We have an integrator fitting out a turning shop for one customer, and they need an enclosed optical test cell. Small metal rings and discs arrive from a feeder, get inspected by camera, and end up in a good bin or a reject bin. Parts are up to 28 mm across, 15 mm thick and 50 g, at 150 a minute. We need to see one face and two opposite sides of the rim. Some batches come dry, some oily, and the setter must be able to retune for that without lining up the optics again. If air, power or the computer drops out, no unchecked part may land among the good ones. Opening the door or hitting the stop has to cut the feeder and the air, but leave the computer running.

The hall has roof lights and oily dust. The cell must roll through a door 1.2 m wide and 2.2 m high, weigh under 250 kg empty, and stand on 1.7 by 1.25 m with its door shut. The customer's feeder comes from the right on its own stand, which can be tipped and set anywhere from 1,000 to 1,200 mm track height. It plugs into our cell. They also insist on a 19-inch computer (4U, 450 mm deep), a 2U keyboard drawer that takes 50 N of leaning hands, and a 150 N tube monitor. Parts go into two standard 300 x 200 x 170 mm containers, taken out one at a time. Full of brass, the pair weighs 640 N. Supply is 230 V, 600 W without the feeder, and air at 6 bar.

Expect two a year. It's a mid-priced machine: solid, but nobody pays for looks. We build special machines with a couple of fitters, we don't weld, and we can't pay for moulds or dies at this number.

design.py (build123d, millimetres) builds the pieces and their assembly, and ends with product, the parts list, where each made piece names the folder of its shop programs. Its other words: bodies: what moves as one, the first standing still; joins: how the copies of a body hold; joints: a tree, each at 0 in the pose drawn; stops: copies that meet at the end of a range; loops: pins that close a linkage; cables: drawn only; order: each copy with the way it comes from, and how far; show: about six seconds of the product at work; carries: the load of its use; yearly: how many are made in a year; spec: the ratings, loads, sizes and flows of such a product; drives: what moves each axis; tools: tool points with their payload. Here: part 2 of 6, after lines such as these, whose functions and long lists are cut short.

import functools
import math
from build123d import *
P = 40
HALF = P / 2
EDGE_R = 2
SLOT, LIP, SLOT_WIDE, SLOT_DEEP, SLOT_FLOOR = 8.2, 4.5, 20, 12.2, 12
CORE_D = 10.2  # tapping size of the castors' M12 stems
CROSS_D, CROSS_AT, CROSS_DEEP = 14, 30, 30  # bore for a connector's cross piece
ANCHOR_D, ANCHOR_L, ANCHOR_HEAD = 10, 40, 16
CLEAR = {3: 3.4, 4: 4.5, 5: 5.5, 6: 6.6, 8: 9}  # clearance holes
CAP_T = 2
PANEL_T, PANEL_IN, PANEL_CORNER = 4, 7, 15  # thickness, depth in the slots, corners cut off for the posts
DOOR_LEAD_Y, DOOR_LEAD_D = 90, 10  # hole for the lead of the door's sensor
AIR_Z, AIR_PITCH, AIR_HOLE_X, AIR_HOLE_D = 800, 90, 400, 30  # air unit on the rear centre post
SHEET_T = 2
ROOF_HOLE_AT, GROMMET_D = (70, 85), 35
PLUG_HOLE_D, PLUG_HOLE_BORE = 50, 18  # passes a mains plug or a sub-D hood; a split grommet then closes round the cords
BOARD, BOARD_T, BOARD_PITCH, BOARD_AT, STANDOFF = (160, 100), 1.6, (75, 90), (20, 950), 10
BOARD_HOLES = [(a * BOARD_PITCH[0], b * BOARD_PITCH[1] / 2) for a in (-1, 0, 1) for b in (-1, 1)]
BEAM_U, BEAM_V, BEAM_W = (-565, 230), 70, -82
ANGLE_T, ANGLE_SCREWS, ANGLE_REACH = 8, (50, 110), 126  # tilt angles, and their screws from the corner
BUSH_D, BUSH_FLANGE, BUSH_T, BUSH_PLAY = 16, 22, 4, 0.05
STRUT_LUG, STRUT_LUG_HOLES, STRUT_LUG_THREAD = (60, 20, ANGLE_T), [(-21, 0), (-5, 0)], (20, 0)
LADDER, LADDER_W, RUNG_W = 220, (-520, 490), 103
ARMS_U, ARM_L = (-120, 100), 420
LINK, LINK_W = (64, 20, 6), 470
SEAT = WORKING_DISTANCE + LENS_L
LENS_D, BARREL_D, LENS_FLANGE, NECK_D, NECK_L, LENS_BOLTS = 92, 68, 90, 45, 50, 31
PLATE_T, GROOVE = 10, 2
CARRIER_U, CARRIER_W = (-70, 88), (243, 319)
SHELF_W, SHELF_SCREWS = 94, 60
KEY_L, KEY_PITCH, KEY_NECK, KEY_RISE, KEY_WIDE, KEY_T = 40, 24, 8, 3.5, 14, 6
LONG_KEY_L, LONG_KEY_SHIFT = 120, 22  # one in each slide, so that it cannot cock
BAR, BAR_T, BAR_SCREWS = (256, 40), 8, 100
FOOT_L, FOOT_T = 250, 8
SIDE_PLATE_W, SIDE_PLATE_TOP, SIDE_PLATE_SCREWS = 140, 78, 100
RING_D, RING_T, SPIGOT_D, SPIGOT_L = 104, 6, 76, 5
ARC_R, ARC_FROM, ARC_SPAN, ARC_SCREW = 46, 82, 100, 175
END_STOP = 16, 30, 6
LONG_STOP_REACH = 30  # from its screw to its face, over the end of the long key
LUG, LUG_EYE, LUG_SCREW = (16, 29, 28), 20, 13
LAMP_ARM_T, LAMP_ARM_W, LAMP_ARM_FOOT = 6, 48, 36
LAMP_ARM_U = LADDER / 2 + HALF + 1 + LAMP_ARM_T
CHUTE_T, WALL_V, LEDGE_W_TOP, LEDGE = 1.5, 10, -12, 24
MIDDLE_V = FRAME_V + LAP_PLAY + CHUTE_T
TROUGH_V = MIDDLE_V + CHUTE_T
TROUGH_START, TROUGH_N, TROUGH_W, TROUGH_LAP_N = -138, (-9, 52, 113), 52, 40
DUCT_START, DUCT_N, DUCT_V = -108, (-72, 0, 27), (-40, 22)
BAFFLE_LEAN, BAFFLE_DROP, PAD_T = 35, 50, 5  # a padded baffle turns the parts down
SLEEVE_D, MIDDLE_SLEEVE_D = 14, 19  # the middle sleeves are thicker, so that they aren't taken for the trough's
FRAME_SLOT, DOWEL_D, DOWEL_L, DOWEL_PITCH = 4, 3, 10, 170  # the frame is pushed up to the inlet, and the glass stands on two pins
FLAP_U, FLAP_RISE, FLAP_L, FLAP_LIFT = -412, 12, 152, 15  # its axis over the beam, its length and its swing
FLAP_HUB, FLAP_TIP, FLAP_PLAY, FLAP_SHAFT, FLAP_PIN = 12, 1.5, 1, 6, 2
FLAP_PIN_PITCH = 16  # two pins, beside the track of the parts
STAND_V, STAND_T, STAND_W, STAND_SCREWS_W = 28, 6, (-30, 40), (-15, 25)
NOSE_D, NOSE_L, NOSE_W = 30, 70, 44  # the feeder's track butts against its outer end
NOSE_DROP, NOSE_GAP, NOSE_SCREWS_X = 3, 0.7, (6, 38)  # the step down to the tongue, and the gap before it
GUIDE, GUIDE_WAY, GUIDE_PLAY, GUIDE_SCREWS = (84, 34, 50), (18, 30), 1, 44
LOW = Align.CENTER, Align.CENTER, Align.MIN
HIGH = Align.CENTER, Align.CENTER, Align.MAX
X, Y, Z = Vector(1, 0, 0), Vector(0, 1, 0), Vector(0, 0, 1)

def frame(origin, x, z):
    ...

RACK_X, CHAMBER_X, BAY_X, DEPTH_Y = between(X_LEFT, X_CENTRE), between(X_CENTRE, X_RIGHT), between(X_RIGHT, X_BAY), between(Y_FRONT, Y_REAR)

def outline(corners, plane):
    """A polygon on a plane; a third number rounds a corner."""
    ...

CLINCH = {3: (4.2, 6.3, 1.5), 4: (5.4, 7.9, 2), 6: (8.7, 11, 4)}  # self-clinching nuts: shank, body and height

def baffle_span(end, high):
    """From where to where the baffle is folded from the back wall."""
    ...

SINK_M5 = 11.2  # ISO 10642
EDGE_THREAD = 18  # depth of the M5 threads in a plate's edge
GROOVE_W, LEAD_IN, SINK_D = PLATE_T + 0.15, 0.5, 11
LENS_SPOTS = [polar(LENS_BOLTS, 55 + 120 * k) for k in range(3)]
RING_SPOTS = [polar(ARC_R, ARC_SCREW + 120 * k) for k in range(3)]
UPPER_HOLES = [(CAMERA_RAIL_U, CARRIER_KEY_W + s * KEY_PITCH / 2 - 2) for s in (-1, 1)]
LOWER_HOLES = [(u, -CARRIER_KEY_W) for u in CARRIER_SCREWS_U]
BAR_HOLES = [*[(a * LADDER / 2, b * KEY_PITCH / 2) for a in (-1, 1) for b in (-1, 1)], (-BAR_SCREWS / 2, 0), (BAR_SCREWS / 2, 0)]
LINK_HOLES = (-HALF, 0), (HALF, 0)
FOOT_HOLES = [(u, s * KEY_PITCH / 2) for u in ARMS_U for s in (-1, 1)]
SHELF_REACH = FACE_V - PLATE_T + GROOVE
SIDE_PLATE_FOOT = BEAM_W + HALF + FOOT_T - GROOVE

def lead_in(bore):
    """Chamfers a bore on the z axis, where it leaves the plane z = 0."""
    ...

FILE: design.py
def grooved_plate(middle, size, thick, groove_y, screws, holes):
    """A plate with a groove along x that seats another plate, which two countersunk screws hold from behind."""
    with BuildPart() as plate:
        with BuildSketch():
            with Locations(middle):
                RectangleRounded(*size, 1.5)
        extrude(amount=thick)
        with Locations((middle[0], groove_y, thick)):
            Box(size[0], GROOVE_W, GROOVE, align=HIGH, mode=Mode.SUBTRACT)
        with Locations(*[frame((s * screws / 2, groove_y, 0), X, -Z) for s in (-1, 1)]):
            CounterSinkHole(CLEAR[5] / 2, SINK_M5 / 2, counter_sink_angle=90)
        with Locations(*holes):
            Hole(CLEAR[6] / 2)
    return plate.part


def carrier_plate(side, holes):
    size = CARRIER_U[1] - CARRIER_U[0], CARRIER_W[1] - CARRIER_W[0]
    return grooved_plate((sum(CARRIER_U) / 2, side * sum(CARRIER_W) / 2), size, PLATE_T, side * (SEAT + PLATE_T / 2), SHELF_SCREWS, holes)


def make_upper_carrier():
    return carrier_plate(1, UPPER_HOLES)


def make_lower_carrier():
    return carrier_plate(-1, LOWER_HOLES)


def make_side_foot():
    return grooved_plate((sum(ARMS_U) / 2, 0), (FOOT_L, KEY_L), FOOT_T, 0, SIDE_PLATE_SCREWS, FOOT_HOLES)


def make_lens_shelf():
    with BuildPart() as shelf:
        with BuildSketch():
            with Locations((0, (SHELF_REACH - SHELF_W / 2) / 2)):
                RectangleRounded(SHELF_W, SHELF_REACH + SHELF_W / 2, 1.5)
        extrude(amount=PLATE_T)
        Hole(NECK_D / 2)
        lead_in(NECK_D)
        with Locations(*LENS_SPOTS):
            Hole(CLEAR[4] / 2)
        with Locations(*[frame((s * SHELF_SCREWS / 2, SHELF_REACH, PLATE_T / 2), X, -Y) for s in (-1, 1)]):
            Cylinder(2.5, EDGE_THREAD, align=LOW, mode=Mode.SUBTRACT)
    return shelf.part


def make_side_plate():
    """The arc slots let the lens turn until the image stands square."""
    with BuildPart() as plate:
        with BuildSketch():
            with Locations((0, (SIDE_PLATE_TOP + SIDE_PLATE_FOOT) / 2)):
                RectangleRounded(SIDE_PLATE_W, SIDE_PLATE_TOP - SIDE_PLATE_FOOT, 1.5)
            Circle(SPIGOT_D / 2, mode=Mode.SUBTRACT)
            for k in range(3):
                SlotArc(Edge.make_circle(ARC_R, Plane.XY, ARC_FROM + 120 * k, ARC_FROM + 120 * k + ARC_SPAN), CLEAR[4], mode=Mode.SUBTRACT)
        extrude(amount=PLATE_T)
        lead_in(SPIGOT_D)
        with Locations(*[frame((s * SIDE_PLATE_SCREWS / 2, SIDE_PLATE_FOOT, PLATE_T / 2), X, Y) for s in (-1, 1)]):
            Cylinder(2.5, EDGE_THREAD, align=LOW, mode=Mode.SUBTRACT)
    return plate.part


def drilled_bar(size, holes):
    with BuildPart() as bar:
        with BuildSketch():
            RectangleRounded(*size[:2], 1.5)
        extrude(amount=size[2])
        with Locations(*holes):
            Hole(CLEAR[6] / 2)
    return bar.part


def make_slide_bar():
    return drilled_bar((*BAR, BAR_T), BAR_HOLES)


def make_end_stop():
    return drilled_bar(END_STOP, [(0, 0)])


LONG_STOP = LONG_STOP_REACH + END_STOP[0] / 2, *END_STOP[1:]
LONG_STOP_HOLE = LONG_STOP[0] / 2 - LONG_STOP_REACH, 0


def make_long_stop():
    return drilled_bar(LONG_STOP, [LONG_STOP_HOLE])


def make_strut_lug():
    """As thick as the clamp angle, so that both studs of the gas spring stand in one plane."""
    with BuildPart() as lug:
        add(drilled_bar(STRUT_LUG, STRUT_LUG_HOLES))
        with Locations(STRUT_LUG_THREAD):
            Hole(3)
    return lug.part


def make_rail_link():
    return drilled_bar(LINK, LINK_HOLES)


def slide_key(length, shift):
    """Runs in the slot and guides a carrier; its shoulders, on z = 0, clamp the slot's lips."""
    with BuildPart() as key:
        with Locations((shift, 0)):
            Box(length, KEY_WIDE, KEY_T, align=HIGH)
            Box(length, KEY_NECK, KEY_RISE, align=LOW)
        with GridLocations(KEY_PITCH, 0, 2, 1):
            Hole(3)
    return key.part


def make_slide_key():
    return slide_key(KEY_L, 0)


def make_long_key():
    return slide_key(LONG_KEY_L, LONG_KEY_SHIFT)


LUG_SINK = 8


def make_lamp_lug():
    wide, long, high = LUG
    with BuildPart() as lug:
        with BuildSketch():
            with Locations((0, LUG_SCREW / 2)):
                RectangleRounded(wide, long, 1.5)
        extrude(amount=high)
        with Locations((0, LUG_SCREW, high)):
            CounterBoreHole(CLEAR[6] / 2, SINK_D / 2, LUG_SINK)
        with Locations(frame((0, 0, LUG_EYE), Y, X)):
            Hole(3)
    return lug.part


FLAP_W = TROUGH_W - 2 * (CHUTE_T + FLAP_PLAY)
FLAP_PINS_Z = (FLAP_W - FLAP_PIN_PITCH) / 2, (FLAP_W + FLAP_PIN_PITCH) / 2
FLAP_PIN_SEATS = [frame((0, 0, z), X, Y) for z in FLAP_PINS_Z]


def make_sorting_flap():
    """A wedge on a hub; the good parts run on its flat top, and the others glance off its underside."""
    r = FLAP_HUB / 2
    with BuildPart() as flap:
        with BuildSketch():
            with BuildLine():
                hub = ThreePointArc((0, r), (-r, 0), (0, -r))
                Polyline(hub @ 1, (FLAP_L, r - FLAP_TIP), (FLAP_L, r), hub @ 0)
            make_face()
        extrude(amount=FLAP_W)
        Hole(FLAP_SHAFT / 2)
        lead_in(FLAP_SHAFT)
        with Locations(*FLAP_PIN_SEATS):
            Hole(FLAP_PIN / 2)
    return flap.part


NOSE_THREAD = 20


def make_infeed_nose():
    """The floor of the infeed; the parts tip over its round end onto the tongue of the chute."""
    r = NOSE_D / 2
    with BuildPart() as nose:
        with BuildSketch() as shape:
            Circle(r)
            Rectangle(NOSE_L - r, NOSE_D, align=(Align.MIN, Align.CENTER))
            fillet(shape.vertices().group_by(Axis.X)[-1], 2)
        extrude(amount=NOSE_W)
        with Locations(*[(x, 0) for x in NOSE_SCREWS_X]):
            Cylinder(3, NOSE_THREAD, align=LOW, mode=Mode.SUBTRACT)
    return nose.part


GUIDE_TUNNEL = STAND_V - WALL_V + CHUTE_T + GUIDE_PLAY + GUIDE_WAY[0] / 2  # its rear cheek stands a little before the chute's wall
GUIDE_CHEEK = GUIDE[2] - GUIDE_TUNNEL - GUIDE_WAY[0] / 2
GUIDE_SIGHT = [(-18, 6, 6), (-30, 1, 3)]  # sight holes: x, y, diameter


def make_infeed_guide():
    """A tunnel over the nose: its two cheeks lead the parts onto the ledge."""
    wide, high, long = GUIDE
    with BuildPart() as guide:
        Box(wide, high, long, align=LOW)
        with Locations((0, -high / 2, GUIDE_TUNNEL)):
            Box(wide, GUIDE_WAY[1], GUIDE_WAY[0], align=(Align.CENTER, Align.MIN, Align.CENTER), mode=Mode.SUBTRACT)
        with GridLocations(GUIDE_SCREWS, 0, 2, 1):
            Cylinder(2.5, EDGE_THREAD, align=LOW, mode=Mode.SUBTRACT)
        for x, y, d in GUIDE_SIGHT:
            with Locations((x, y, long)):
                Cylinder(d / 2, GUIDE_CHEEK, align=HIGH, mode=Mode.SUBTRACT)
    return guide.part


# ---------------------------------------------------------------- turned pieces

BREAK = 0.5  # lead-in on turned ends
RING_SINK, RING_SINK_D = 4.4, 8
LOCK_WASHER, LOCK_TEETH = (6.4, 11, 0.7), 12  # DIN 6798 A M6
INLET_SLEEVE, MIDDLE_SLEEVE, TROUGH_SLEEVE, DUCT_SLEEVE = (BEAM_V - HALF - v for v in (WALL_V, MIDDLE_V, TROUGH_V, DUCT_V[1]))
LEVER_SLEEVE = LAMP_ARM_U - LAMP_ARM_T - LADDER / 2 - LUG[0] / 2 - 2 * LOCK_WASHER[2]


def sleeve(length, d=SLEEVE_D):
    with BuildPart() as tube:
        Cylinder(d / 2, length, align=LOW)
        chamfer(tube.edges().filter_by(GeomType.CIRCLE), BREAK)
        Hole(CLEAR[6] / 2)
    return tube.part


def make_inlet_sleeve():
    return sleeve(INLET_SLEEVE)


def make_middle_sleeve():
    return sleeve(MIDDLE_SLEEVE, MIDDLE_SLEEVE_D)


def make_trough_sleeve():
    return sleeve(TROUGH_SLEEVE)


def make_duct_sleeve():
    return sleeve(DUCT_SLEEVE)


def make_lever_sleeve():
    return sleeve(LEVER_SLEEVE)


BUSH_L, BUSH_BORE = ANGLE_T + 0.2, 8.5


def make_pivot_bush():
    with BuildPart() as bush:
        Cylinder((BUSH_D - BUSH_PLAY) / 2, BUSH_L, align=LOW)
        chamfer(bush.edges().sort_by(Axis.Z)[0], BREAK)
        with Locations((0, 0, BUSH_L)):
            Cylinder(BUSH_FLANGE / 2, BUSH_T, align=LOW)
        chamfer(bush.edges().filter_by(GeomType.CIRCLE).sort_by(Axis.Z)[-1], BREAK)
        Hole(BUSH_BORE / 2)
    return bush.part


def make_lens_ring():
    with BuildPart() as ring:
        Cylinder(RING_D / 2, RING_T, align=LOW)
        Cylinder((SPIGOT_D - BUSH_PLAY) / 2, RING_T + SPIGOT_L, align=LOW)
        chamfer(ring.edges().filter_by(GeomType.CIRCLE).sort_by(Axis.Z)[-1], BREAK)
        Hole(NECK_D / 2)
        lead_in(NECK_D)
        with Locations(*[(*spot, RING_T + SPIGOT_L) for spot in LENS_SPOTS]):
            CounterBoreHole(CLEAR[4] / 2, RING_SINK_D / 2, RING_SINK)
        with Locations(*RING_SPOTS):
            Hole(2)
    return ring.part


def make_timer_board():
    """Takes the trigger, fires the cameras in turn, times the flap, and stops the feeder on a fault."""
    with BuildPart() as board:
        Box(*BOARD, BOARD_T, align=LOW)
        with Locations(*BOARD_HOLES):
            Hole(1.6)
    return board.part


# ---------------------------------------------------------------- catalogue parts

STEM_CASTOR_D = 100  # wheel diameter
STEM_CASTOR_W = 32  # tread width
STEM_CASTOR_H = 128  # height from the floor to the head's top
STEM_CASTOR_OFF = 36  # axle's distance from the swivel axis
STEM_CASTOR_HEAD = 50  # swivel head diameter
STEM_CASTOR_CUP = 5  # height of the head's fixed cup
STEM_CASTOR_T = 2.5  # sheet thickness of the fork
STEM_CASTOR_KING = 12  # diameter of the king pin
STEM_CASTOR_STEM = 12  # stem diameter, 0 for a bolt hole
STEM_CASTOR_STEML = 25  # stem length above the head, 0 for a bolt hole
STEM_CASTOR_PITCH = 1.75  # thread pitch, 0 for a plain stem or a bolt hole
STEM_CASTOR_HOLE = 0  # bolt hole through the head, 0 for a stem
STEM_CASTOR_HUB = 36  # room between the fork's legs, the hub's length
STEM_CASTOR_AXLE = 8  # axle diameter
STEM_CASTOR_BRAKE = 1  # 1 with a brake pedal, 0 without
STEM_CASTOR_REACH = 98.0  # farthest reach behind the swivel axis: the wheel or the pedal


def make_stem_castor_head():
    down = (Align.CENTER, Align.CENTER, Align.MAX)
    with BuildPart() as head:
        Cylinder(STEM_CASTOR_HEAD / 2, STEM_CASTOR_CUP, align=down)
        fillet(head.edges().sort_by(Axis.Z)[-1], STEM_CASTOR_CUP * 0.5)
        Cylinder(STEM_CASTOR_KING / 2, STEM_CASTOR_CUP + STEM_CASTOR_T + 2.4, align=down)
        with Locations((0, 0, -STEM_CASTOR_CUP - STEM_CASTOR_T - 0.4)):
            Cylinder(STEM_CASTOR_KING / 2 + 2.5, 2, align=down)  # the king pin's riveted end, under the fork
        if STEM_CASTOR_HOLE:
            Cylinder(STEM_CASTOR_HOLE / 2, 3 * STEM_CASTOR_H, mode=Mode.SUBTRACT)
        else:
            Cylinder(STEM_CASTOR_STEM / 2, STEM_CASTOR_STEML, align=(Align.CENTER, Align.CENTER, Align.MIN))
            chamfer(head.edges().sort_by(Axis.Z)[-1], 1)
            if not STEM_CASTOR_PITCH:  # groove of the spring ring
                with Locations((0, 0, STEM_CASTOR_STEML * 0.7)):
                    Torus(STEM_CASTOR_STEM / 2 + 0.4, 1, mode=Mode.SUBTRACT)
    return head.part


def make_stem_castor_fork():
    top = -STEM_CASTOR_CUP - 0.2
    axle = STEM_CASTOR_D / 2 - STEM_CASTOR_H
    with BuildPart() as fork:
        with BuildSketch(Plane.XY.offset(top)):
            Circle(STEM_CASTOR_HEAD / 2)
            Rectangle(STEM_CASTOR_HEAD * 0.7, STEM_CASTOR_HUB + 2 * STEM_CASTOR_T)
        extrude(amount=-STEM_CASTOR_T)
        for s in (-1, 1):  # the legs trail back to the axle
            with BuildSketch(Plane.XZ.offset(s * (STEM_CASTOR_HUB + STEM_CASTOR_T) / 2)):
                with Locations((0, top - STEM_CASTOR_T / 2)):
                    Rectangle(STEM_CASTOR_HEAD * 0.7, STEM_CASTOR_T)
                with Locations((STEM_CASTOR_OFF, axle)):
                    Circle(STEM_CASTOR_AXLE * 1.3)
                make_hull()
            extrude(amount=STEM_CASTOR_T / 2, both=True)
        if STEM_CASTOR_BRAKE:
            with BuildSketch(Plane.XZ):
                with Locations((STEM_CASTOR_OFF, axle)):
                    Circle(STEM_CASTOR_D / 2 + 4.5)
                    Circle(STEM_CASTOR_D / 2 + 2, mode=Mode.SUBTRACT)
                    with Locations((0, STEM_CASTOR_D / 2)):
                        Rectangle(STEM_CASTOR_D * 0.54, STEM_CASTOR_D * 0.3, mode=Mode.INTERSECT)
                with Locations((STEM_CASTOR_REACH, axle + STEM_CASTOR_D * 0.42 + 1.5)):
                    Rectangle(STEM_CASTOR_REACH - STEM_CASTOR_OFF - STEM_CASTOR_D * 0.25, 3, align=(Align.MAX, Align.MIN))
            extrude(amount=STEM_CASTOR_HUB / 2, both=True)
        with Locations(Location((STEM_CASTOR_OFF, 0, axle), (90, 0, 0))):
            Cylinder(STEM_CASTOR_AXLE / 2, STEM_CASTOR_HUB + 2 * STEM_CASTOR_T)
            Cylinder(STEM_CASTOR_AXLE * 0.85, STEM_CASTOR_HUB + 2 * STEM_CASTOR_T + STEM_CASTOR_AXLE * 0.8)  # axle heads
            Cylinder(STEM_CASTOR_AXLE * 0.85, STEM_CASTOR_HUB, mode=Mode.SUBTRACT)
            Cylinder(STEM_CASTOR_AXLE / 2, STEM_CASTOR_HUB)
        Cylinder(STEM_CASTOR_KING / 2 + 0.1, 2 * (STEM_CASTOR_CUP + STEM_CASTOR_T + 0.2), mode=Mode.SUBTRACT)
    return fork.part


def make_stem_castor_wheel():
    with BuildPart() as wheel:
        with Locations(Location((STEM_CASTOR_OFF, 0, STEM_CASTOR_D / 2 - STEM_CASTOR_H), (90, 0, 0))):
            Cylinder(STEM_CASTOR_D / 2, STEM_CASTOR_W)
            fillet(wheel.edges().filter_by(GeomType.CIRCLE), STEM_CASTOR_W * 0.2)
            Cylinder(STEM_CASTOR_D * 0.37, STEM_CASTOR_W, mode=Mode.SUBTRACT)
            Cylinder(STEM_CASTOR_D * 0.37, STEM_CASTOR_W * 0.5)  # the wheel's web, set in from the tread
            Cylinder(STEM_CASTOR_AXLE * 1.15, STEM_CASTOR_HUB - 0.4)
            Cylinder(STEM_CASTOR_AXLE / 2 + 0.1, STEM_CASTOR_HUB, mode=Mode.SUBTRACT)
    return wheel.part


SLOT_NUT_HAMMER_THREAD = 6  # thread diameter
SLOT_NUT_HAMMER_L = 16  # length of the hammer head, across the groove
SLOT_NUT_HAMMER_W = 7.8  # width of the head, which passes the opening
SLOT_NUT_HAMMER_B = 5  # thickness under the lips
SLOT_NUT_HAMMER_BEVEL = 2.5  # bevel at the head's lower ends
SLOT_NUT_HAMMER_RIB = 2.2  # height of the neck that stands in the opening
SLOT_NUT_HAMMER_SPRING = 1.8, 9.4  # the two feet of its spring, and how far apart


def make_slot_nut_hammer_nut():
    with BuildPart() as nut:
        with BuildSketch(Plane.YZ):
            with BuildLine():
                Polyline((-SLOT_NUT_HAMMER_L / 2, 0), (-SLOT_NUT_HAMMER_L / 2, SLOT_NUT_HAMMER_BEVEL - SLOT_NUT_HAMMER_B), (SLOT_NUT_HAMMER_BEVEL - SLOT_NUT_HAMMER_L / 2, -SLOT_NUT_HAMMER_B), (SLOT_NUT_HAMMER_L / 2 - SLOT_NUT_HAMMER_BEVEL, -SLOT_NUT_HAMMER_B), (SLOT_NUT_HAMMER_L / 2, SLOT_NUT_HAMMER_BEVEL - SLOT_NUT_HAMMER_B), (SLOT_NUT_HAMMER_L / 2, 0), close=True)
            make_face()
        extrude(amount=SLOT_NUT_HAMMER_W / 2, both=True)
        with BuildSketch() as plan:
            Rectangle(SLOT_NUT_HAMMER_W, SLOT_NUT_HAMMER_L)
            fillet([v for v in plan.vertices() if v.X * v.Y > 0], SLOT_NUT_HAMMER_W * 0.45)  # two corners are round, so that it can turn one way
        extrude(amount=-SLOT_NUT_HAMMER_B, mode=Mode.INTERSECT)
        with BuildSketch() as neck:
            Rectangle(SLOT_NUT_HAMMER_W, SLOT_NUT_HAMMER_W)
            fillet([v for v in neck.vertices() if v.X * v.Y > 0], SLOT_NUT_HAMMER_W * 0.45)  # the neck's other corners stop it at a quarter turn
        extrude(amount=SLOT_NUT_HAMMER_RIB)
        foot, apart = SLOT_NUT_HAMMER_SPRING
        with GridLocations(0, apart, 1, 2):  # they press on the slot's floor, so the nut stays where it is put
            Cylinder(foot / 2, SLOT_DEEP - LIP, align=HIGH)
        Cylinder(SLOT_NUT_HAMMER_THREAD / 2, 4 * SLOT_NUT_HAMMER_B, mode=Mode.SUBTRACT)
    return nut.part


SLOT_NUT_THREAD = 8  # thread diameter
SLOT_NUT_L = 22  # length along the groove
SLOT_NUT_W = 13.5  # width under the lips
SLOT_NUT_B = 6.4  # thickness under the lips
SLOT_NUT_EDGE = 4  # height of the upright sides, above the bevels
SLOT_NUT_NECK = 7.8  # width of the rib that stands in the opening
SLOT_NUT_RIB = 1.2  # height of that rib
SLOT_NUT_END = 8  # from the thread's axis to the near end
SLOT_NUT_BALL = 3.5  # diameter of the sprung ball
SLOT_NUT_OUT = 1.3  # the ball stands out, pressed in by the groove's floor


def make_slot_nut_nut():
    low = SLOT_NUT_W / 2 - (SLOT_NUT_B - SLOT_NUT_EDGE)  # half the width of the underside, between 45 degree bevels
    with BuildPart() as nut:
        with BuildSketch(Plane.YZ.offset(-SLOT_NUT_END)):
            with BuildLine():
                Polyline((-SLOT_NUT_W / 2, 0), (-SLOT_NUT_W / 2, -SLOT_NUT_EDGE), (-low, -SLOT_NUT_B), (low, -SLOT_NUT_B), (SLOT_NUT_W / 2, -SLOT_NUT_EDGE), (SLOT_NUT_W / 2, 0),
                         (SLOT_NUT_NECK / 2, 0), (SLOT_NUT_NECK / 2, SLOT_NUT_RIB), (-SLOT_NUT_NECK / 2, SLOT_NUT_RIB), (-SLOT_NUT_NECK / 2, 0), close=True)
            make_face()
        extrude(amount=SLOT_NUT_L)
        with Locations((SLOT_NUT_L - SLOT_NUT_END - SLOT_NUT_BALL / 2 - 0.6, 0, SLOT_NUT_BALL / 2 - SLOT_NUT_B - SLOT_NUT_OUT)):
            Sphere(SLOT_NUT_BALL / 2)  # the sprung ball, which presses on the groove's floor
        Cylinder(SLOT_NUT_THREAD / 2, 4 * SLOT_NUT_B, mode=Mode.SUBTRACT)
    return nut.part


EMERGENCY_STOP_D = 22  # threaded body in the hole
EMERGENCY_STOP_COLLAR = 29.5  # collar diameter
EMERGENCY_STOP_COLLAR_H = 11  # collar height
EMERGENCY_STOP_HEAD = 40  # mushroom head diameter
EMERGENCY_STOP_HEAD_H = 19  # head height
EMERGENCY_STOP_RISE = 39  # head's top above the panel, without a key
EMERGENCY_STOP_TRAVEL = 5  # travel to the latch
EMERGENCY_STOP_KEY_D = 0  # lock barrel in the head, 0 for twist release
EMERGENCY_STOP_PANEL = 2  # panel thickness that it is drawn for
EMERGENCY_STOP_MAX_PANEL = 5  # thickest panel
EMERGENCY_STOP_NUT = 29  # fixing ring diameter
EMERGENCY_STOP_NUT_H = 6  # fixing ring height
EMERGENCY_STOP_DEEP = 47  # depth behind the panel's front, without solder tabs
EMERGENCY_STOP_BLOCK_W = 10  # width of one contact block
EMERGENCY_STOP_BLOCK_L = 38  # length of the contact blocks
EMERGENCY_STOP_BLOCKS = 2  # contact blocks side by side
EMERGENCY_STOP_SCREW = 5.5  # head of a terminal screw, turned from behind (0: solder tabs)
EMERGENCY_STOP_TERM_W = 0  # solder tab's width (0: screw terminals)
EMERGENCY_STOP_TERM_T = 0  # solder tab's thickness
EMERGENCY_STOP_TERM_L = 0  # solder tab's length


def make_emergency_stop_body():
    with BuildPart() as body:
        Cylinder(EMERGENCY_STOP_COLLAR / 2, EMERGENCY_STOP_COLLAR_H, align=(Align.CENTER, Align.CENTER, Align.MIN))
        fillet(body.edges().group_by(Axis.Z)[-1], 1.2)
        Cylinder(EMERGENCY_STOP_D / 2, EMERGENCY_STOP_MAX_PANEL + EMERGENCY_STOP_NUT_H + 2, rotation=(180, 0, 0), align=(Align.CENTER, Align.CENTER, Align.MIN))
        with Locations((0, 0, EMERGENCY_STOP_COLLAR_H)):
            Cylinder(0.41 * EMERGENCY_STOP_D + 0.15, 2 * EMERGENCY_STOP_TRAVEL + 2, mode=Mode.SUBTRACT)  # the head's stem slides here
    return body.part


def make_emergency_stop_head():
    with BuildPart() as head:
        with Locations((0, 0, EMERGENCY_STOP_RISE - EMERGENCY_STOP_HEAD_H / 2)):
            Cylinder(EMERGENCY_STOP_HEAD / 2, EMERGENCY_STOP_HEAD_H)
        fillet(head.edges().group_by(Axis.Z)[-1], 0.5 * EMERGENCY_STOP_HEAD_H)
        fillet(head.edges().group_by(Axis.Z)[0], 1.5)
        with Locations((0, 0, EMERGENCY_STOP_COLLAR_H - 0.8)):
            Cylinder(0.41 * EMERGENCY_STOP_D, EMERGENCY_STOP_RISE - EMERGENCY_STOP_COLLAR_H - 2, align=(Align.CENTER, Align.CENTER, Align.MIN))
        if EMERGENCY_STOP_KEY_D:
            with Locations((0, 0, EMERGENCY_STOP_RISE - 1)):
                Cylinder(EMERGENCY_STOP_KEY_D / 2, 5, align=(Align.CENTER, Align.CENTER, Align.MIN))
            with Locations((0, 0, EMERGENCY_STOP_RISE + 4)):
                Box(2, 0.55 * EMERGENCY_STOP_KEY_D, 6, mode=Mode.SUBTRACT)  # keyway
        else:
            with BuildSketch(Plane.XY.offset(EMERGENCY_STOP_RISE)):  # arrows that show the way to turn
                for a in (0, 120, 240):
                    SlotArc(CenterArc((0, 0), 0.19 * EMERGENCY_STOP_HEAD, a, 60), 0.035 * EMERGENCY_STOP_HEAD)
                    with Locations(Location((0.19 * EMERGENCY_STOP_HEAD * math.cos(math.radians(a)), 0.19 * EMERGENCY_STOP_HEAD * math.sin(math.radians(a)), 0), (0, 0, a + 30))):
                        RegularPolygon(0.07 * EMERGENCY_STOP_HEAD, 3)
            extrude(amount=-0.7, mode=Mode.SUBTRACT)
    return head.part


def make_emergency_stop_nut():
    with BuildPart() as nut:
        with Locations((0, 0, -EMERGENCY_STOP_PANEL - EMERGENCY_STOP_NUT_H / 2)):
            Cylinder(EMERGENCY_STOP_NUT / 2, EMERGENCY_STOP_NUT_H)
            with PolarLocations(EMERGENCY_STOP_NUT / 2, 12):
                Cylinder(0.05 * EMERGENCY_STOP_NUT, EMERGENCY_STOP_NUT_H, mode=Mode.SUBTRACT)
            Cylinder(EMERGENCY_STOP_D / 2, EMERGENCY_STOP_NUT_H, mode=Mode.SUBTRACT)
    return nut.part


def make_emergency_stop_contacts():
    top = -EMERGENCY_STOP_MAX_PANEL - EMERGENCY_STOP_NUT_H - 2
    with BuildPart() as contacts:
        with Locations((0, 0, top - 3)):
            Box(EMERGENCY_STOP_COLLAR, EMERGENCY_STOP_COLLAR, 6)  # coupling on the body's end
        fillet(contacts.edges().filter_by(Axis.Z), 2)
        with Locations((0, 0, (top - 6 - EMERGENCY_STOP_DEEP) / 2)):
            with GridLocations(EMERGENCY_STOP_BLOCK_W, 0, EMERGENCY_STOP_BLOCKS, 1):
                Box(EMERGENCY_STOP_BLOCK_W - 0.3, EMERGENCY_STOP_BLOCK_L, EMERGENCY_STOP_DEEP + top - 6)
        if EMERGENCY_STOP_SCREW:
            with GridLocations(EMERGENCY_STOP_BLOCK_W, EMERGENCY_STOP_BLOCK_L, EMERGENCY_STOP_BLOCKS, 2):
                with Locations((0, 0, 8 - EMERGENCY_STOP_DEEP)):
                    Box(4.5, 12, 4.5, mode=Mode.SUBTRACT)  # the wire goes in at the block's end
            with GridLocations(EMERGENCY_STOP_BLOCK_W, EMERGENCY_STOP_BLOCK_L - 10, EMERGENCY_STOP_BLOCKS, 2):
                with Locations((0, 0, -EMERGENCY_STOP_DEEP)):
                    Cylinder(EMERGENCY_STOP_SCREW / 2 + 0.5, 6, mode=Mode.SUBTRACT)
                with Locations((0, 0, 2.2 - EMERGENCY_STOP_DEEP)):
                    Cylinder(EMERGENCY_STOP_SCREW / 2, 2.4)  # terminal screw, sunk
                with Locations((0, 0, 1 - EMERGENCY_STOP_DEEP)):
                    Box(EMERGENCY_STOP_SCREW, 1, 1.6, mode=Mode.SUBTRACT)
        else:
            with Locations((0, 0, -EMERGENCY_STOP_DEEP - EMERGENCY_STOP_TERM_L / 2)):
                with GridLocations(EMERGENCY_STOP_BLOCK_W, EMERGENCY_STOP_BLOCK_L - 1.6 * EMERGENCY_STOP_TERM_W, EMERGENCY_STOP_BLOCKS, 2):
                    Box(EMERGENCY_STOP_TERM_W, EMERGENCY_STOP_TERM_T, EMERGENCY_STOP_TERM_L)
    return contacts.part


CLAMPING_LEVER_L = 45  # lever length, from the axis to the tip
CLAMPING_LEVER_D = 6  # thread diameter
CLAMPING_LEVER_STUD = 45  # stud length below the seat
CLAMPING_LEVER_HUB = 14  # hub diameter
CLAMPING_LEVER_COLLAR = 10  # diameter of the insert's seat
CLAMPING_LEVER_SEAT = 4  # height of the insert below the hub
CLAMPING_LEVER_HH = 20  # height of the hub's top over the seat
CLAMPING_LEVER_H = 30  # height of the lever's tip over the seat
CLAMPING_LEVER_LIFT = 3.5  # lift that frees the teeth


def make_clamping_lever_insert():
    low = Align.CENTER, Align.CENTER, Align.MIN
    with BuildPart() as insert:
        Cylinder(CLAMPING_LEVER_COLLAR / 2, CLAMPING_LEVER_SEAT, align=low)
        chamfer(insert.edges().group_by(Axis.Z)[0], 0.5)
        Cylinder(0.31 * CLAMPING_LEVER_HUB, CLAMPING_LEVER_SEAT + 0.3 * CLAMPING_LEVER_HH, align=low)  # toothed part, inside the hub
        with Locations((0, 0, CLAMPING_LEVER_SEAT)):
            Cylinder(0.12 * CLAMPING_LEVER_HUB, 0.95 * CLAMPING_LEVER_HH - CLAMPING_LEVER_SEAT, align=low)  # screw that holds the lever
        with Locations((0, 0, 0.88 * CLAMPING_LEVER_HH)):
            Cylinder(0.23 * CLAMPING_LEVER_HUB, 0.1 * CLAMPING_LEVER_HH, align=low)
        with Locations((0, 0, 0.98 * CLAMPING_LEVER_HH)):
            Box(0.5 * CLAMPING_LEVER_HUB, 0.07 * CLAMPING_LEVER_HUB, 0.1 * CLAMPING_LEVER_HH, mode=Mode.SUBTRACT)  # screwdriver slot
        with Locations((0, 0, -CLAMPING_LEVER_STUD)):
            Cone(0.4 * CLAMPING_LEVER_D, CLAMPING_LEVER_D / 2, 0.1 * CLAMPING_LEVER_D, align=low)
        with Locations((0, 0, 0.1 * CLAMPING_LEVER_D - CLAMPING_LEVER_STUD)):
            Cylinder(CLAMPING_LEVER_D / 2, CLAMPING_LEVER_STUD - 0.1 * CLAMPING_LEVER_D, align=low)
    return insert.part


def make_clamping_lever_lever():
    low = Align.CENTER, Align.CENTER, Align.MIN
    with BuildPart() as lever:
        # the arm: ovals from the hub up to the tip
        for x, z, w, h in [(0, 0.7 * CLAMPING_LEVER_HH, 0.62, 0.5), (0.3 * CLAMPING_LEVER_L, 0.86 * CLAMPING_LEVER_HH, 0.54, 0.42), (0.65 * CLAMPING_LEVER_L, CLAMPING_LEVER_H - 0.42 * CLAMPING_LEVER_HUB, 0.64, 0.44), (CLAMPING_LEVER_L, CLAMPING_LEVER_H - 0.2 * CLAMPING_LEVER_HUB, 0.68, 0.4)]:
            with BuildSketch(Plane((x, 0, z), x_dir=(0, 1, 0), z_dir=(1, 0, 0))):
                Ellipse(w * CLAMPING_LEVER_HUB / 2, h * CLAMPING_LEVER_HUB / 2)
        loft()
        fillet(lever.edges().group_by(Axis.X)[-1], 0.1 * CLAMPING_LEVER_HUB)
        with Locations((0, 0, CLAMPING_LEVER_SEAT)):
            Cone(CLAMPING_LEVER_HUB / 2, 0.44 * CLAMPING_LEVER_HUB, CLAMPING_LEVER_HH - CLAMPING_LEVER_SEAT, align=low)
        fillet(lever.edges().filter_by(GeomType.CIRCLE).group_by(Axis.Z)[-1], 0.08 * CLAMPING_LEVER_HUB)
        with Locations((0, 0, CLAMPING_LEVER_SEAT)):
            Cylinder(0.31 * CLAMPING_LEVER_HUB + 0.1, 0.3 * CLAMPING_LEVER_HH + 0.3, align=low, mode=Mode.SUBTRACT)
        Cylinder(0.12 * CLAMPING_LEVER_HUB + 0.1, CLAMPING_LEVER_HH, align=low, mode=Mode.SUBTRACT)
        with Locations((0, 0, 0.88 * CLAMPING_LEVER_HH - CLAMPING_LEVER_LIFT - 2.5)):  # room for the lift, the pressed spring and the screw's head
            Cylinder(0.23 * CLAMPING_LEVER_HUB + 0.15, CLAMPING_LEVER_HH, align=low, mode=Mode.SUBTRACT)
    return lever.part


PLUG_CEE_D = 39.5  # largest diameter
PLUG_CEE_NOSE = 36.8  # diameter of the part that enters the socket
PLUG_CEE_DEEP = 17.5  # how far it enters the socket's recess
PLUG_CEE_PIN = 4.8  # pin diameter
PLUG_CEE_PIN_L = 19  # pin length
PLUG_CEE_APART = 19  # pins, centre to centre
PLUG_CEE_EARTH_Y = 10  # hole for a French socket's earth pin, from the middle
PLUG_CEE_SLOT = 9  # width of the two channels for the socket's earth clips
PLUG_CEE_FLOOR = 15.2  # floor of those channels, from the middle; CEE 7/17 has them deep enough to take a French earth pin too
PLUG_CEE_STRIPS = 2  # earth contact strips
PLUG_CEE_BODY = 38  # length of the body behind its face
PLUG_CEE_GRIP = [22, 15]  # width and thickness at the cord's end

PLUG_CEE_SLEEVE = 24  # length of the bend relief
PLUG_CEE_RINGS = 5  # ribs of the bend relief
PLUG_CEE_SCREW = 0  # recess of the screw in the face, 0 if moulded
PLUG_CEE_CORD = 8.4  # cord diameter (rewireable: the hole for it)


def make_plug_cee_plug():
    with BuildPart() as plug:
        with BuildSketch():
            Circle(PLUG_CEE_NOSE / 2)
            with Locations((-PLUG_CEE_NOSE / 2, 0), (PLUG_CEE_NOSE / 2, 0)):
                Rectangle(5, 5.4, mode=Mode.SUBTRACT)  # grooves for the socket's guide ribs
            with Locations((0, PLUG_CEE_FLOOR + 10), (0, -PLUG_CEE_FLOOR - 10)):
                Rectangle(PLUG_CEE_SLOT, 20, mode=Mode.SUBTRACT)  # channels for its earth clips
        extrude(amount=PLUG_CEE_DEEP)
        with Locations((0, PLUG_CEE_EARTH_Y, 8)):
            Cylinder(2.6, 16, mode=Mode.SUBTRACT)  # takes a French socket's earth pin
        with Locations((0, 0, PLUG_CEE_DEEP + 2)):
            Cylinder(PLUG_CEE_D / 2, 4)
        with BuildSketch(Plane.XY.offset(PLUG_CEE_DEEP + 4)):
            Circle(PLUG_CEE_D / 2)
        with BuildSketch(Plane.XY.offset(PLUG_CEE_BODY)):
            RectangleRounded(*PLUG_CEE_GRIP, 6)
        loft()
        with Locations((0, 0, PLUG_CEE_BODY + PLUG_CEE_SLEEVE / 2)):
            Cylinder(PLUG_CEE_CORD / 2 + 1, PLUG_CEE_SLEEVE)
        for k in range(PLUG_CEE_RINGS):
            with Locations((0, 0, PLUG_CEE_BODY + (k + 0.5) * PLUG_CEE_SLEEVE / PLUG_CEE_RINGS)):
                Cylinder(PLUG_CEE_CORD / 2 + 3 - 0.3 * k, 0.6 * PLUG_CEE_SLEEVE / PLUG_CEE_RINGS)
        if PLUG_CEE_SCREW:
            with Locations((0, 0, 1.5)):
                Cylinder(PLUG_CEE_SCREW / 2, 3, mode=Mode.SUBTRACT)
            with Locations((0, 0, 2.2)):
                Cylinder(PLUG_CEE_SCREW / 2 - 0.5, 2)
            with Locations((0, 0, 1.5)):
                Box(PLUG_CEE_SCREW - 1, 1, 0.8, mode=Mode.SUBTRACT)
    return plug.part


def make_plug_cee_contacts():
    with BuildPart() as contacts:
        with Locations((-PLUG_CEE_APART / 2, 0, -PLUG_CEE_PIN_L / 2), (PLUG_CEE_APART / 2, 0, -PLUG_CEE_PIN_L / 2)):
            Cylinder(PLUG_CEE_PIN / 2, PLUG_CEE_PIN_L)
        fillet(contacts.edges().group_by(Axis.Z)[0], PLUG_CEE_PIN * 0.35)
        for side in (-1, 1)[:PLUG_CEE_STRIPS]:  # earth strips, in the channels
            with Locations((0, side * (PLUG_CEE_FLOOR + 0.4), PLUG_CEE_DEEP / 2 + 0.5)):
                Box(5, 0.8, PLUG_CEE_DEEP - 1)
    return contacts.part


RING_TERMINAL_HOLE = 6.4  # hole in the ring
RING_TERMINAL_B = 12  # ring's outer diameter
RING_TERMINAL_T = 0.8  # ring thickness
RING_TERMINAL_F = 11  # from the stud's axis to the sleeve
RING_TERMINAL_H = 10.5  # sleeve length
RING_TERMINAL_BARREL = 4.0  # barrel's outer diameter; its bore is BARREL - 2 T
RING_TERMINAL_BARRELL = 4.8  # barrel length
RING_TERMINAL_SLEEVE = 4.9  # sleeve diameter before crimping


def make_ring_terminal_terminal():
    with BuildPart() as terminal:
        with BuildSketch():
            Circle(RING_TERMINAL_B / 2)
            with Locations((RING_TERMINAL_F / 2 - 0.1, 0)):
                Rectangle(RING_TERMINAL_F - 0.2, 0.85 * RING_TERMINAL_BARREL)  # the neck, which runs into the barrel
            Circle(RING_TERMINAL_HOLE / 2, mode=Mode.SUBTRACT)
        extrude(amount=RING_TERMINAL_T)
        with BuildSketch(Plane.YZ.offset(RING_TERMINAL_F - 0.8)):
            with Locations((0, RING_TERMINAL_BARREL / 2)):
                Circle(RING_TERMINAL_BARREL / 2)
                Circle(RING_TERMINAL_BARREL / 2 - RING_TERMINAL_T, mode=Mode.SUBTRACT)
        extrude(amount=RING_TERMINAL_BARRELL)
    return terminal.part


def make_ring_terminal_sleeve():
    with BuildPart() as sleeve:
        with BuildSketch(Plane.YZ.offset(RING_TERMINAL_F)):
            with Locations((0, RING_TERMINAL_BARREL / 2)):
                Circle(RING_TERMINAL_SLEEVE / 2)
                Circle(RING_TERMINAL_BARREL / 2 + 0.03, mode=Mode.SUBTRACT)
        extrude(amount=RING_TERMINAL_H)
        fillet(sleeve.edges().filter_by(GeomType.CIRCLE).group_by(Axis.X)[-1].sort_by(SortBy.RADIUS)[-1], 0.2)
    return sleeve.part


HEXAGON_STANDOFF_MALE_M = 3  # both threads, major diameter
HEXAGON_STANDOFF_MALE_PITCH = 0.5  # thread pitch
HEXAGON_STANDOFF_MALE_L = 10  # length of the hexagon, the height that it gives
HEXAGON_STANDOFF_MALE_STUD = 6  # stud length
HEXAGON_STANDOFF_MALE_AF = 5.5  # width across flats
HEXAGON_STANDOFF_MALE_DEPTH = 6  # female thread depth


def make_hexagon_standoff_male_standoff():
    up, down = (Align.CENTER, Align.CENTER, Align.MIN), (Align.CENTER, Align.CENTER, Align.MAX)
    with BuildPart() as standoff:
        Cylinder(0.59 * HEXAGON_STANDOFF_MALE_AF, HEXAGON_STANDOFF_MALE_L, align=up)
        chamfer(standoff.edges().filter_by(GeomType.CIRCLE), 0.08 * HEXAGON_STANDOFF_MALE_AF)  # turned ends, which cut the hexagon's corners
        with BuildSketch():
            RegularPolygon(HEXAGON_STANDOFF_MALE_AF / 2, 6, major_radius=False, rotation=30)
        extrude(amount=HEXAGON_STANDOFF_MALE_L, mode=Mode.INTERSECT)
        with Locations((0, 0, HEXAGON_STANDOFF_MALE_L)):
            Cylinder(HEXAGON_STANDOFF_MALE_M / 2, HEXAGON_STANDOFF_MALE_DEPTH, align=down, mode=Mode.SUBTRACT)  # female thread, at its major diameter
        Cylinder(HEXAGON_STANDOFF_MALE_M / 2 - 0.65 * HEXAGON_STANDOFF_MALE_PITCH, 1.5 * HEXAGON_STANDOFF_MALE_PITCH, align=down)  # undercut
        with Locations((0, 0, -1.5 * HEXAGON_STANDOFF_MALE_PITCH)):
            Cylinder(HEXAGON_STANDOFF_MALE_M / 2, HEXAGON_STANDOFF_MALE_STUD - 1.5 * HEXAGON_STANDOFF_MALE_PITCH, align=down)  # stud
        chamfer(standoff.edges().group_by(Axis.Z)[0], 0.6 * HEXAGON_STANDOFF_MALE_PITCH)
    return standoff.part


INDUSTRIAL_PUSH_BUTTON_BEZEL = 29.5  # bezel diameter
INDUSTRIAL_PUSH_BUTTON_BEZEL_H = 11  # bezel height
INDUSTRIAL_PUSH_BUTTON_THREAD = 22  # barrel thread, major diameter
INDUSTRIAL_PUSH_BUTTON_BUTTON = 22.5  # button diameter
INDUSTRIAL_PUSH_BUTTON_RAISE = 0  # button's top above the bezel
INDUSTRIAL_PUSH_BUTTON_TRAVEL = 4  # button travel
INDUSTRIAL_PUSH_BUTTON_PANEL = PANEL_T  # panel thickness for which the nut is drawn
INDUSTRIAL_PUSH_BUTTON_BLOCKS = [-10]  # x of each contact block's middle
INDUSTRIAL_PUSH_BUTTON_BLOCK_L = 40  # contact block length, along y
INDUSTRIAL_PUSH_BUTTON_DEPTH = 52  # depth behind the panel's front


def make_industrial_push_button_barrel():
    with BuildPart() as barrel:
        with Locations((0, 0, INDUSTRIAL_PUSH_BUTTON_BEZEL_H / 2)):
            Cylinder(INDUSTRIAL_PUSH_BUTTON_BEZEL / 2, INDUSTRIAL_PUSH_BUTTON_BEZEL_H)
        chamfer(barrel.edges().sort_by(Axis.Z)[-1], 2.2)
        with Locations((0, 0, -9)):
            Cylinder(INDUSTRIAL_PUSH_BUTTON_THREAD / 2, 18)
        with Locations((0, 0, 1)):
            Cylinder(INDUSTRIAL_PUSH_BUTTON_BUTTON / 2 + 0.15, 20, align=(Align.CENTER, Align.CENTER, Align.MIN), mode=Mode.SUBTRACT)
    return barrel.part


def make_industrial_push_button_button():
    with BuildPart() as button:
        with Locations((0, 0, 1.2 + INDUSTRIAL_PUSH_BUTTON_TRAVEL)):
            Cylinder(INDUSTRIAL_PUSH_BUTTON_BUTTON / 2, INDUSTRIAL_PUSH_BUTTON_BEZEL_H + INDUSTRIAL_PUSH_BUTTON_RAISE - 1.2 - INDUSTRIAL_PUSH_BUTTON_TRAVEL, align=(Align.CENTER, Align.CENTER, Align.MIN))
        fillet(button.edges().sort_by(Axis.Z)[-1], 0.8)
    return button.part


def make_industrial_push_button_nut():
    with BuildPart() as nut:
        with BuildSketch(Plane.XY.offset(-INDUSTRIAL_PUSH_BUTTON_PANEL)):
            Circle(14)
            with PolarLocations(14, 12):
                Circle(1, mode=Mode.SUBTRACT)  # grips for the ring spanner
            Circle(INDUSTRIAL_PUSH_BUTTON_THREAD / 2 + 0.05, mode=Mode.SUBTRACT)
        extrude(amount=-5)
    return nut.part


def make_industrial_push_button_blocks():
    with BuildPart() as blocks:
        with BuildSketch(Plane.XY.offset(-14)):
            RectangleRounded(30, INDUSTRIAL_PUSH_BUTTON_BLOCK_L, 2)  # collar that clips on the barrel
        extrude(amount=-10)
        with Locations((0, 0, -14)):
            Cylinder(INDUSTRIAL_PUSH_BUTTON_THREAD / 2 + 0.05, 8, mode=Mode.SUBTRACT)
        with Locations(*[(x, 0, -12 - INDUSTRIAL_PUSH_BUTTON_DEPTH / 2) for x in INDUSTRIAL_PUSH_BUTTON_BLOCKS]):
            Box(9.6, INDUSTRIAL_PUSH_BUTTON_BLOCK_L - 2, INDUSTRIAL_PUSH_BUTTON_DEPTH - 24)
        with Locations(*[(x, s * (INDUSTRIAL_PUSH_BUTTON_BLOCK_L / 2 - 6), -INDUSTRIAL_PUSH_BUTTON_DEPTH) for x in INDUSTRIAL_PUSH_BUTTON_BLOCKS for s in (-1, 1)]):
            Cylinder(3.3, 8, mode=Mode.SUBTRACT)  # terminal screws
        with Locations(*[(x, s * (INDUSTRIAL_PUSH_BUTTON_BLOCK_L / 2 - 6), -INDUSTRIAL_PUSH_BUTTON_DEPTH + 3) for x in INDUSTRIAL_PUSH_BUTTON_BLOCKS for s in (-1, 1)]):
            Cylinder(2.8, 2.4)
            Box(6, 0.8, 1.2, align=(Align.CENTER, Align.CENTER, Align.MAX), mode=Mode.SUBTRACT)
    return blocks.part


GAS_SPRING_L = 365  # length extended, between the balls' middles
GAS_SPRING_STROKE = 150  # stroke
GAS_SPRING_ROD = 6  # rod diameter
GAS_SPRING_TUBE = 15  # tube diameter
GAS_SPRING_BODY = 180  # tube length
GAS_SPRING_BALL = 8  # ball diameter
GAS_SPRING_RISE = 9  # ball's middle above the bracket
GAS_SPRING_HEAD = 13  # socket's outer diameter
GAS_SPRING_SHANK = 8  # socket's shank diameter
GAS_SPRING_END = 16  # ball's middle to the shank's end
GAS_SPRING_TH = 6  # stud's thread
GAS_SPRING_TL = 10  # length of the stud's thread
GAS_SPRING_HEX = 8  # across the stud's flats


def ball_socket(x, way):
    with BuildPart() as socket:  # a ball socket at x, its shank pointing along way
        with Locations((x, 0, GAS_SPRING_RISE - 0.3 * GAS_SPRING_BALL)):
            Cylinder(GAS_SPRING_HEAD / 2, GAS_SPRING_BALL, align=(Align.CENTER, Align.CENTER, Align.MIN))
        fillet(socket.faces().sort_by(Axis.Z)[-1].edges(), 0.15 * GAS_SPRING_BALL)
        with Locations(Location((x + way * 0.4 * GAS_SPRING_HEAD, 0, GAS_SPRING_RISE), (0, 90 * way, 0))):
            Cylinder(GAS_SPRING_SHANK / 2, GAS_SPRING_END - 0.4 * GAS_SPRING_HEAD, align=(Align.CENTER, Align.CENTER, Align.MIN))
        with Locations((x, 0, GAS_SPRING_RISE)):
            Sphere(GAS_SPRING_BALL / 2 + 0.1, mode=Mode.SUBTRACT)
    return socket.part


def make_gas_spring_stud():
    up, down = (Align.CENTER, Align.CENTER, Align.MIN), (Align.CENTER, Align.CENTER, Align.MAX)
    with BuildPart() as stud:
        with BuildSketch():
            RegularPolygon(GAS_SPRING_HEX / 2, 6, major_radius=False)
        extrude(amount=0.35 * GAS_SPRING_RISE)
        Cylinder(0.27 * GAS_SPRING_BALL, GAS_SPRING_RISE, align=up)
        Cylinder(GAS_SPRING_TH / 2, GAS_SPRING_TL, align=down)
        with Locations((0, 0, GAS_SPRING_RISE)):
            Sphere(GAS_SPRING_BALL / 2)
    return stud.part


def make_gas_spring_tube():
    with BuildPart() as tube:
        with Locations(Location((GAS_SPRING_END, 0, GAS_SPRING_RISE), (0, 90, 0))):
            Cylinder(GAS_SPRING_TUBE / 2, GAS_SPRING_BODY, align=(Align.CENTER, Align.CENTER, Align.MIN))
        fillet(tube.faces().sort_by(Axis.X)[0].edges(), 0.2 * GAS_SPRING_TUBE)
        fillet(tube.faces().sort_by(Axis.X)[-1].edges(), 0.1 * GAS_SPRING_TUBE)
        with Locations(Location((GAS_SPRING_END + GAS_SPRING_BODY - 0.6 * GAS_SPRING_TUBE, 0, GAS_SPRING_RISE), (0, 90, 0))):
            Torus(GAS_SPRING_TUBE / 2 + 0.6, 1.2, mode=Mode.SUBTRACT)  # the groove rolled in to hold the rod's guide
        with Locations(Location((GAS_SPRING_END + GAS_SPRING_BODY, 0, GAS_SPRING_RISE), (0, 90, 0))):
            Cylinder(GAS_SPRING_ROD / 2 + 0.1, GAS_SPRING_BODY - 6, align=(Align.CENTER, Align.CENTER, Align.MAX), mode=Mode.SUBTRACT)
        add(ball_socket(0, 1))
    return tube.part


def make_gas_spring_rod():
    with BuildPart() as rod:
        with Locations(Location((GAS_SPRING_L - GAS_SPRING_END, 0, GAS_SPRING_RISE), (0, 90, 0))):
            Cylinder(GAS_SPRING_ROD / 2, GAS_SPRING_L - 2 * GAS_SPRING_END - 8 - GAS_SPRING_STROKE, align=(Align.CENTER, Align.CENTER, Align.MAX))  # its inner end stops short of the tube's end when pushed in
        add(ball_socket(GAS_SPRING_L, -1))
    return rod.part


STAR_KNOB_D = 40  # diameter over the lobes
STAR_KNOB_H = 26  # height
STAR_KNOB_HUB = 14  # hub diameter
STAR_KNOB_HUB_H = 13  # hub's face to the lobes' underside
STAR_KNOB_THREAD = 8  # thread diameter
STAR_KNOB_PITCH = 1.25  # thread pitch
STAR_KNOB_INSERT = 9  # diameter of the steel moulded in
STAR_KNOB_STUD = 20  # stud length below the hub
STAR_KNOB_BORE = 14  # depth of the stud's anchor


def make_star_knob_knob():
    with BuildPart() as knob:
        with BuildSketch(Plane.XY.offset(STAR_KNOB_HUB_H)) as star:
            Circle(STAR_KNOB_D / 2)
            with PolarLocations(STAR_KNOB_D * 0.56, 7):
                Circle(STAR_KNOB_D * 0.15, mode=Mode.SUBTRACT)
            fillet(star.vertices(), STAR_KNOB_D * 0.06)
        extrude(amount=STAR_KNOB_H - STAR_KNOB_HUB_H)
        with Locations((0, 0, STAR_KNOB_H - STAR_KNOB_D * 0.9)):
            Sphere(STAR_KNOB_D * 0.9, mode=Mode.INTERSECT)  # domed top
        fillet(knob.faces().sort_by(Axis.Z)[-1].edges(), STAR_KNOB_D * 0.03)
        Cylinder(STAR_KNOB_HUB / 2, STAR_KNOB_HUB_H, align=(Align.CENTER, Align.CENTER, Align.MIN))
        Cylinder(STAR_KNOB_INSERT / 2, STAR_KNOB_BORE + 1, align=(Align.CENTER, Align.CENTER, Align.MIN), mode=Mode.SUBTRACT)
    return knob.part


def make_star_knob_insert():
    with BuildPart() as insert:
        Cylinder(STAR_KNOB_INSERT / 2, STAR_KNOB_BORE + 1, align=(Align.CENTER, Align.CENTER, Align.MIN))
        Cylinder(STAR_KNOB_THREAD / 2, STAR_KNOB_STUD, align=(Align.CENTER, Align.CENTER, Align.MAX))
        chamfer(insert.edges().sort_by(Axis.Z)[0], STAR_KNOB_PITCH * 0.6)
    return insert.part


SPRING_PIN_L = 12  # length
SPRING_PIN_WALL = 0.4  # wall thickness
SPRING_PIN_CHAMFER = 0.45  # length of the tapered ends
SPRING_PIN_SLOT = 0.24  # slot width, fitted


def make_spring_pin():
    with BuildPart() as pin:
        Cylinder(FLAP_PIN / 2, SPRING_PIN_L)
        chamfer(pin.edges().filter_by(GeomType.CIRCLE), SPRING_PIN_CHAMFER, 0.5 * SPRING_PIN_WALL)
        Cylinder(FLAP_PIN / 2 - SPRING_PIN_WALL, SPRING_PIN_L, mode=Mode.SUBTRACT)
        with Locations((0, -FLAP_PIN / 2, 0)):
            Box(SPRING_PIN_SLOT, FLAP_PIN, SPRING_PIN_L, mode=Mode.SUBTRACT)
    return pin.part


# ---------------------------------------------------------------- bought parts

CUT = Mode.SUBTRACT


def slab(x, y, z, mode=Mode.ADD):
    """A box between limits along x, y and z."""
    with Locations((min(x), min(y), min(z))):
        Box(*[max(limits) - min(limits) for limits in (x, y, z)], align=(Align.MIN,) * 3, mode=mode)


def rod(start, along, d, length, mode=Mode.ADD):
    with Locations(Plane(start, z_dir=along).location):
        Cylinder(d / 2, length, align=LOW, mode=mode)


def about(half, middle=0):
    return middle - half, middle + half


def turned(*corners):
    with BuildPart() as body:
        revolve(outline(corners, Plane.XZ), Axis.Z)
    return body.part


def hex_socket(top, flats, deep):
    with BuildSketch() as hexagon:
        RegularPolygon(flats / 2, 6, major_radius=False)
    extrude(top * hexagon.sketch, amount=-deep, mode=CUT)


CAP_HEAD = {3: 5.5, 4: 7, 5: 8.5, 6: 10, 8: 13}
BUTTON_HEAD = {4: 7.6, 6: 10.5}
SUNK_HEAD = {5: SINK_M5, 6: 13.4}


def make_cap_screw(d, length):
    with BuildPart() as screw:
        Cylinder(CAP_HEAD[d] / 2, d, align=LOW)
        Cylinder(d / 2, length, align=HIGH)
        hex_socket(Pos(0, 0, d), 0.8 * d, 0.55 * d)
    return screw.part


def make_button_screw(d, length):
    with BuildPart() as screw:
        Cone(BUTTON_HEAD[d] / 2, d / 2, 0.55 * d, align=LOW)
        Cylinder(d / 2, length, align=HIGH)
        hex_socket(Pos(0, 0, 0.55 * d), 0.65 * d, 0.35 * d)
    return screw.part


def make_sunk_screw(d, length):
    with BuildPart() as screw:
        Cone(d / 2, SUNK_HEAD[d] / 2, (SUNK_HEAD[d] - d) / 2, align=HIGH)
        Cylinder(d / 2, length, align=HIGH)
        hex_socket(Pos(), 0.65 * d, 0.4 * d)
    return screw.part


WASHERS = {4: (4.3, 9, 0.8), 6: (6.4, 12, 1.6), 8: (8.4, 16, 1.6)}  # ISO 7089
SPRING_WASHER = 8.1, 14.8, 2  # DIN 127 B M8
CONTACT_WASHER = 6.1, 18, 1.4  # NF E 25-511 M6, wide series
CLINCH_SHANK = 0.9


def washer(bore, outside, thick):
    with BuildPart() as disc:
        Cylinder(outside / 2, thick, align=LOW)
        Hole(bore / 2)
    return disc.part


def make_washer(d):
    return washer(*WASHERS[d])


def make_spring_washer():
    with BuildPart() as ring:
        add(washer(*SPRING_WASHER))
        slab((0, SPRING_WASHER[1]), about(0.5), (0, SPRING_WASHER[2]), CUT)
    return ring.part


def make_clinch_nut(d):
    shank, body, high = CLINCH[d]
    with BuildPart() as nut:
        Cylinder(body / 2, high, align=LOW)
        Cylinder(shank / 2, CLINCH_SHANK, align=HIGH)
        Hole(d / 2)
    return nut.part


def make_lock_nut():  # ISO 10511 M4
    with BuildPart() as nut:
        with BuildSketch():
            RegularPolygon(3.5, 6, major_radius=False)
        extrude(amount=3.2)
        Cylinder(3.3, 5, align=LOW)
        Hole(2)
    return nut.part


def toothed_washer(bore, outside, thick):
    with BuildPart() as disc:
        add(washer(bore, outside, thick))
        with PolarLocations(outside / 2, LOCK_TEETH):
            Box(2, 0.5, thick, align=LOW, mode=CUT)
    return disc.part


def make_lock_washer():
    return toothed_washer(*LOCK_WASHER)


def make_contact_washer():
    """Bridges the slot; its teeth bite through the anodising."""
    return toothed_washer(*CONTACT_WASHER)


def make_dowel():  # ISO 2338
    with BuildPart() as dowel:
        Cylinder(DOWEL_D / 2, DOWEL_L, align=LOW)
        chamfer(dowel.edges().filter_by(GeomType.CIRCLE), 0.2)
    return dowel.part


def make_anchor():
    """Its head lies across the slot of one profile, and its tapered tip finds the core of the other."""
    r, groove, neck = ANCHOR_D / 2, 2.5, SLOT - 0.4
    with BuildPart() as anchor:
        add(turned((0, 0), (r, 0), (r, CROSS_AT - groove), (r - groove, CROSS_AT), (r, CROSS_AT + groove), (r, ANCHOR_L - 4), (r - 2, ANCHOR_L), (0, ANCHOR_L)))
        Cylinder(neck / 2, LIP, align=HIGH)
        with BuildSketch(Plane.XY.offset(-LIP)):
            Circle(ANCHOR_HEAD / 2)
            Rectangle(neck, ANCHOR_HEAD, mode=Mode.INTERSECT)
        extrude(amount=-3)
    return anchor.part


def make_cross_piece():
    """Straddles the anchor; the point of its set screw draws the anchor tight."""
    face, r = 0.5 - HALF, ANCHOR_D / 2
    with BuildPart() as cross:
        rod((0, face, 0), Y, CROSS_D - 0.1, 26)
        slab(about(r + 0.05), (-r, HALF), about(CROSS_D), CUT)
        with Locations(frame((0, -r, 0), X, Y)):
            Cone(2.5, 0.3, 2.2, align=LOW)
        rod((0, face, 0), Y, 8, 1, CUT)
        hex_socket(frame((0, face + 1, 0), X, -Y), 4, 4)
    return cross.part


def make_post_cap():
    with BuildPart() as cap:
        with BuildSketch():
            RectangleRounded(P, P, EDGE_R)
        extrude(amount=CAP_T)
        Cylinder((CORE_D + 0.06) / 2, 12, align=HIGH)
    return cap.part


def grommet(hole, bore, t):
    """Its small lip is pressed through the hole; z = 0 is the sheet's outer face."""
    r = hole / 2
    return turned((bore / 2, 2.2, 0.5), (r + 3.5, 2.2, 1), (r + 3.5, 0), (r, 0), (r, -t), (r + 1, -t), (r - 1, -t - 2.2), (bore / 2, -t - 2.2, 0.3))


def make_grommet():
    return grommet(GROMMET_D, 28, SHEET_T)


def make_split_grommet():
    """Opens at its slit to go round cords that have their plugs on."""
    with BuildPart() as ring:
        add(grommet(PLUG_HOLE_D, PLUG_HOLE_BORE, SHEET_T))
        slab((0, PLUG_HOLE_D), about(0.2), about(10), CUT)
    return ring.part


def make_air_grommet():
    return grommet(AIR_HOLE_D, 22, PANEL_T)


def make_lead_grommet():
    return grommet(DOOR_LEAD_D, 6, PANEL_T)


CORD_D, CORD_PITCH, CORD_TAB, CORD_FOOT = 7, 8, 20, 4


def make_cord_clamp():
    """Grips the monitor's two cords under their grommet; they snap in from the side."""
    reach = ROOF_HOLE_AT[0] - RACK_X[0]
    with BuildPart() as clamp:
        slab((-12, CORD_TAB + 8), about(8), (0, CORD_FOOT))
        slab(about(12), about(8), (0, reach + 8))
        slab(about(CORD_D / 2 - 0.5), about(8), (reach - 2, reach + 8), CUT)
        for x in about(CORD_PITCH / 2):
            rod((x, -8, reach), Y, CORD_D, 16, CUT)
        rod((CORD_TAB, 0, 0), Z, CLEAR[6], CORD_FOOT, CUT)
    return clamp.part


def pad_limits(end, high, wide):
    return (3 - BAFFLE_DROP, baffle_span(end, high)[1] - 3), (4 * CHUTE_T, wide - 3)
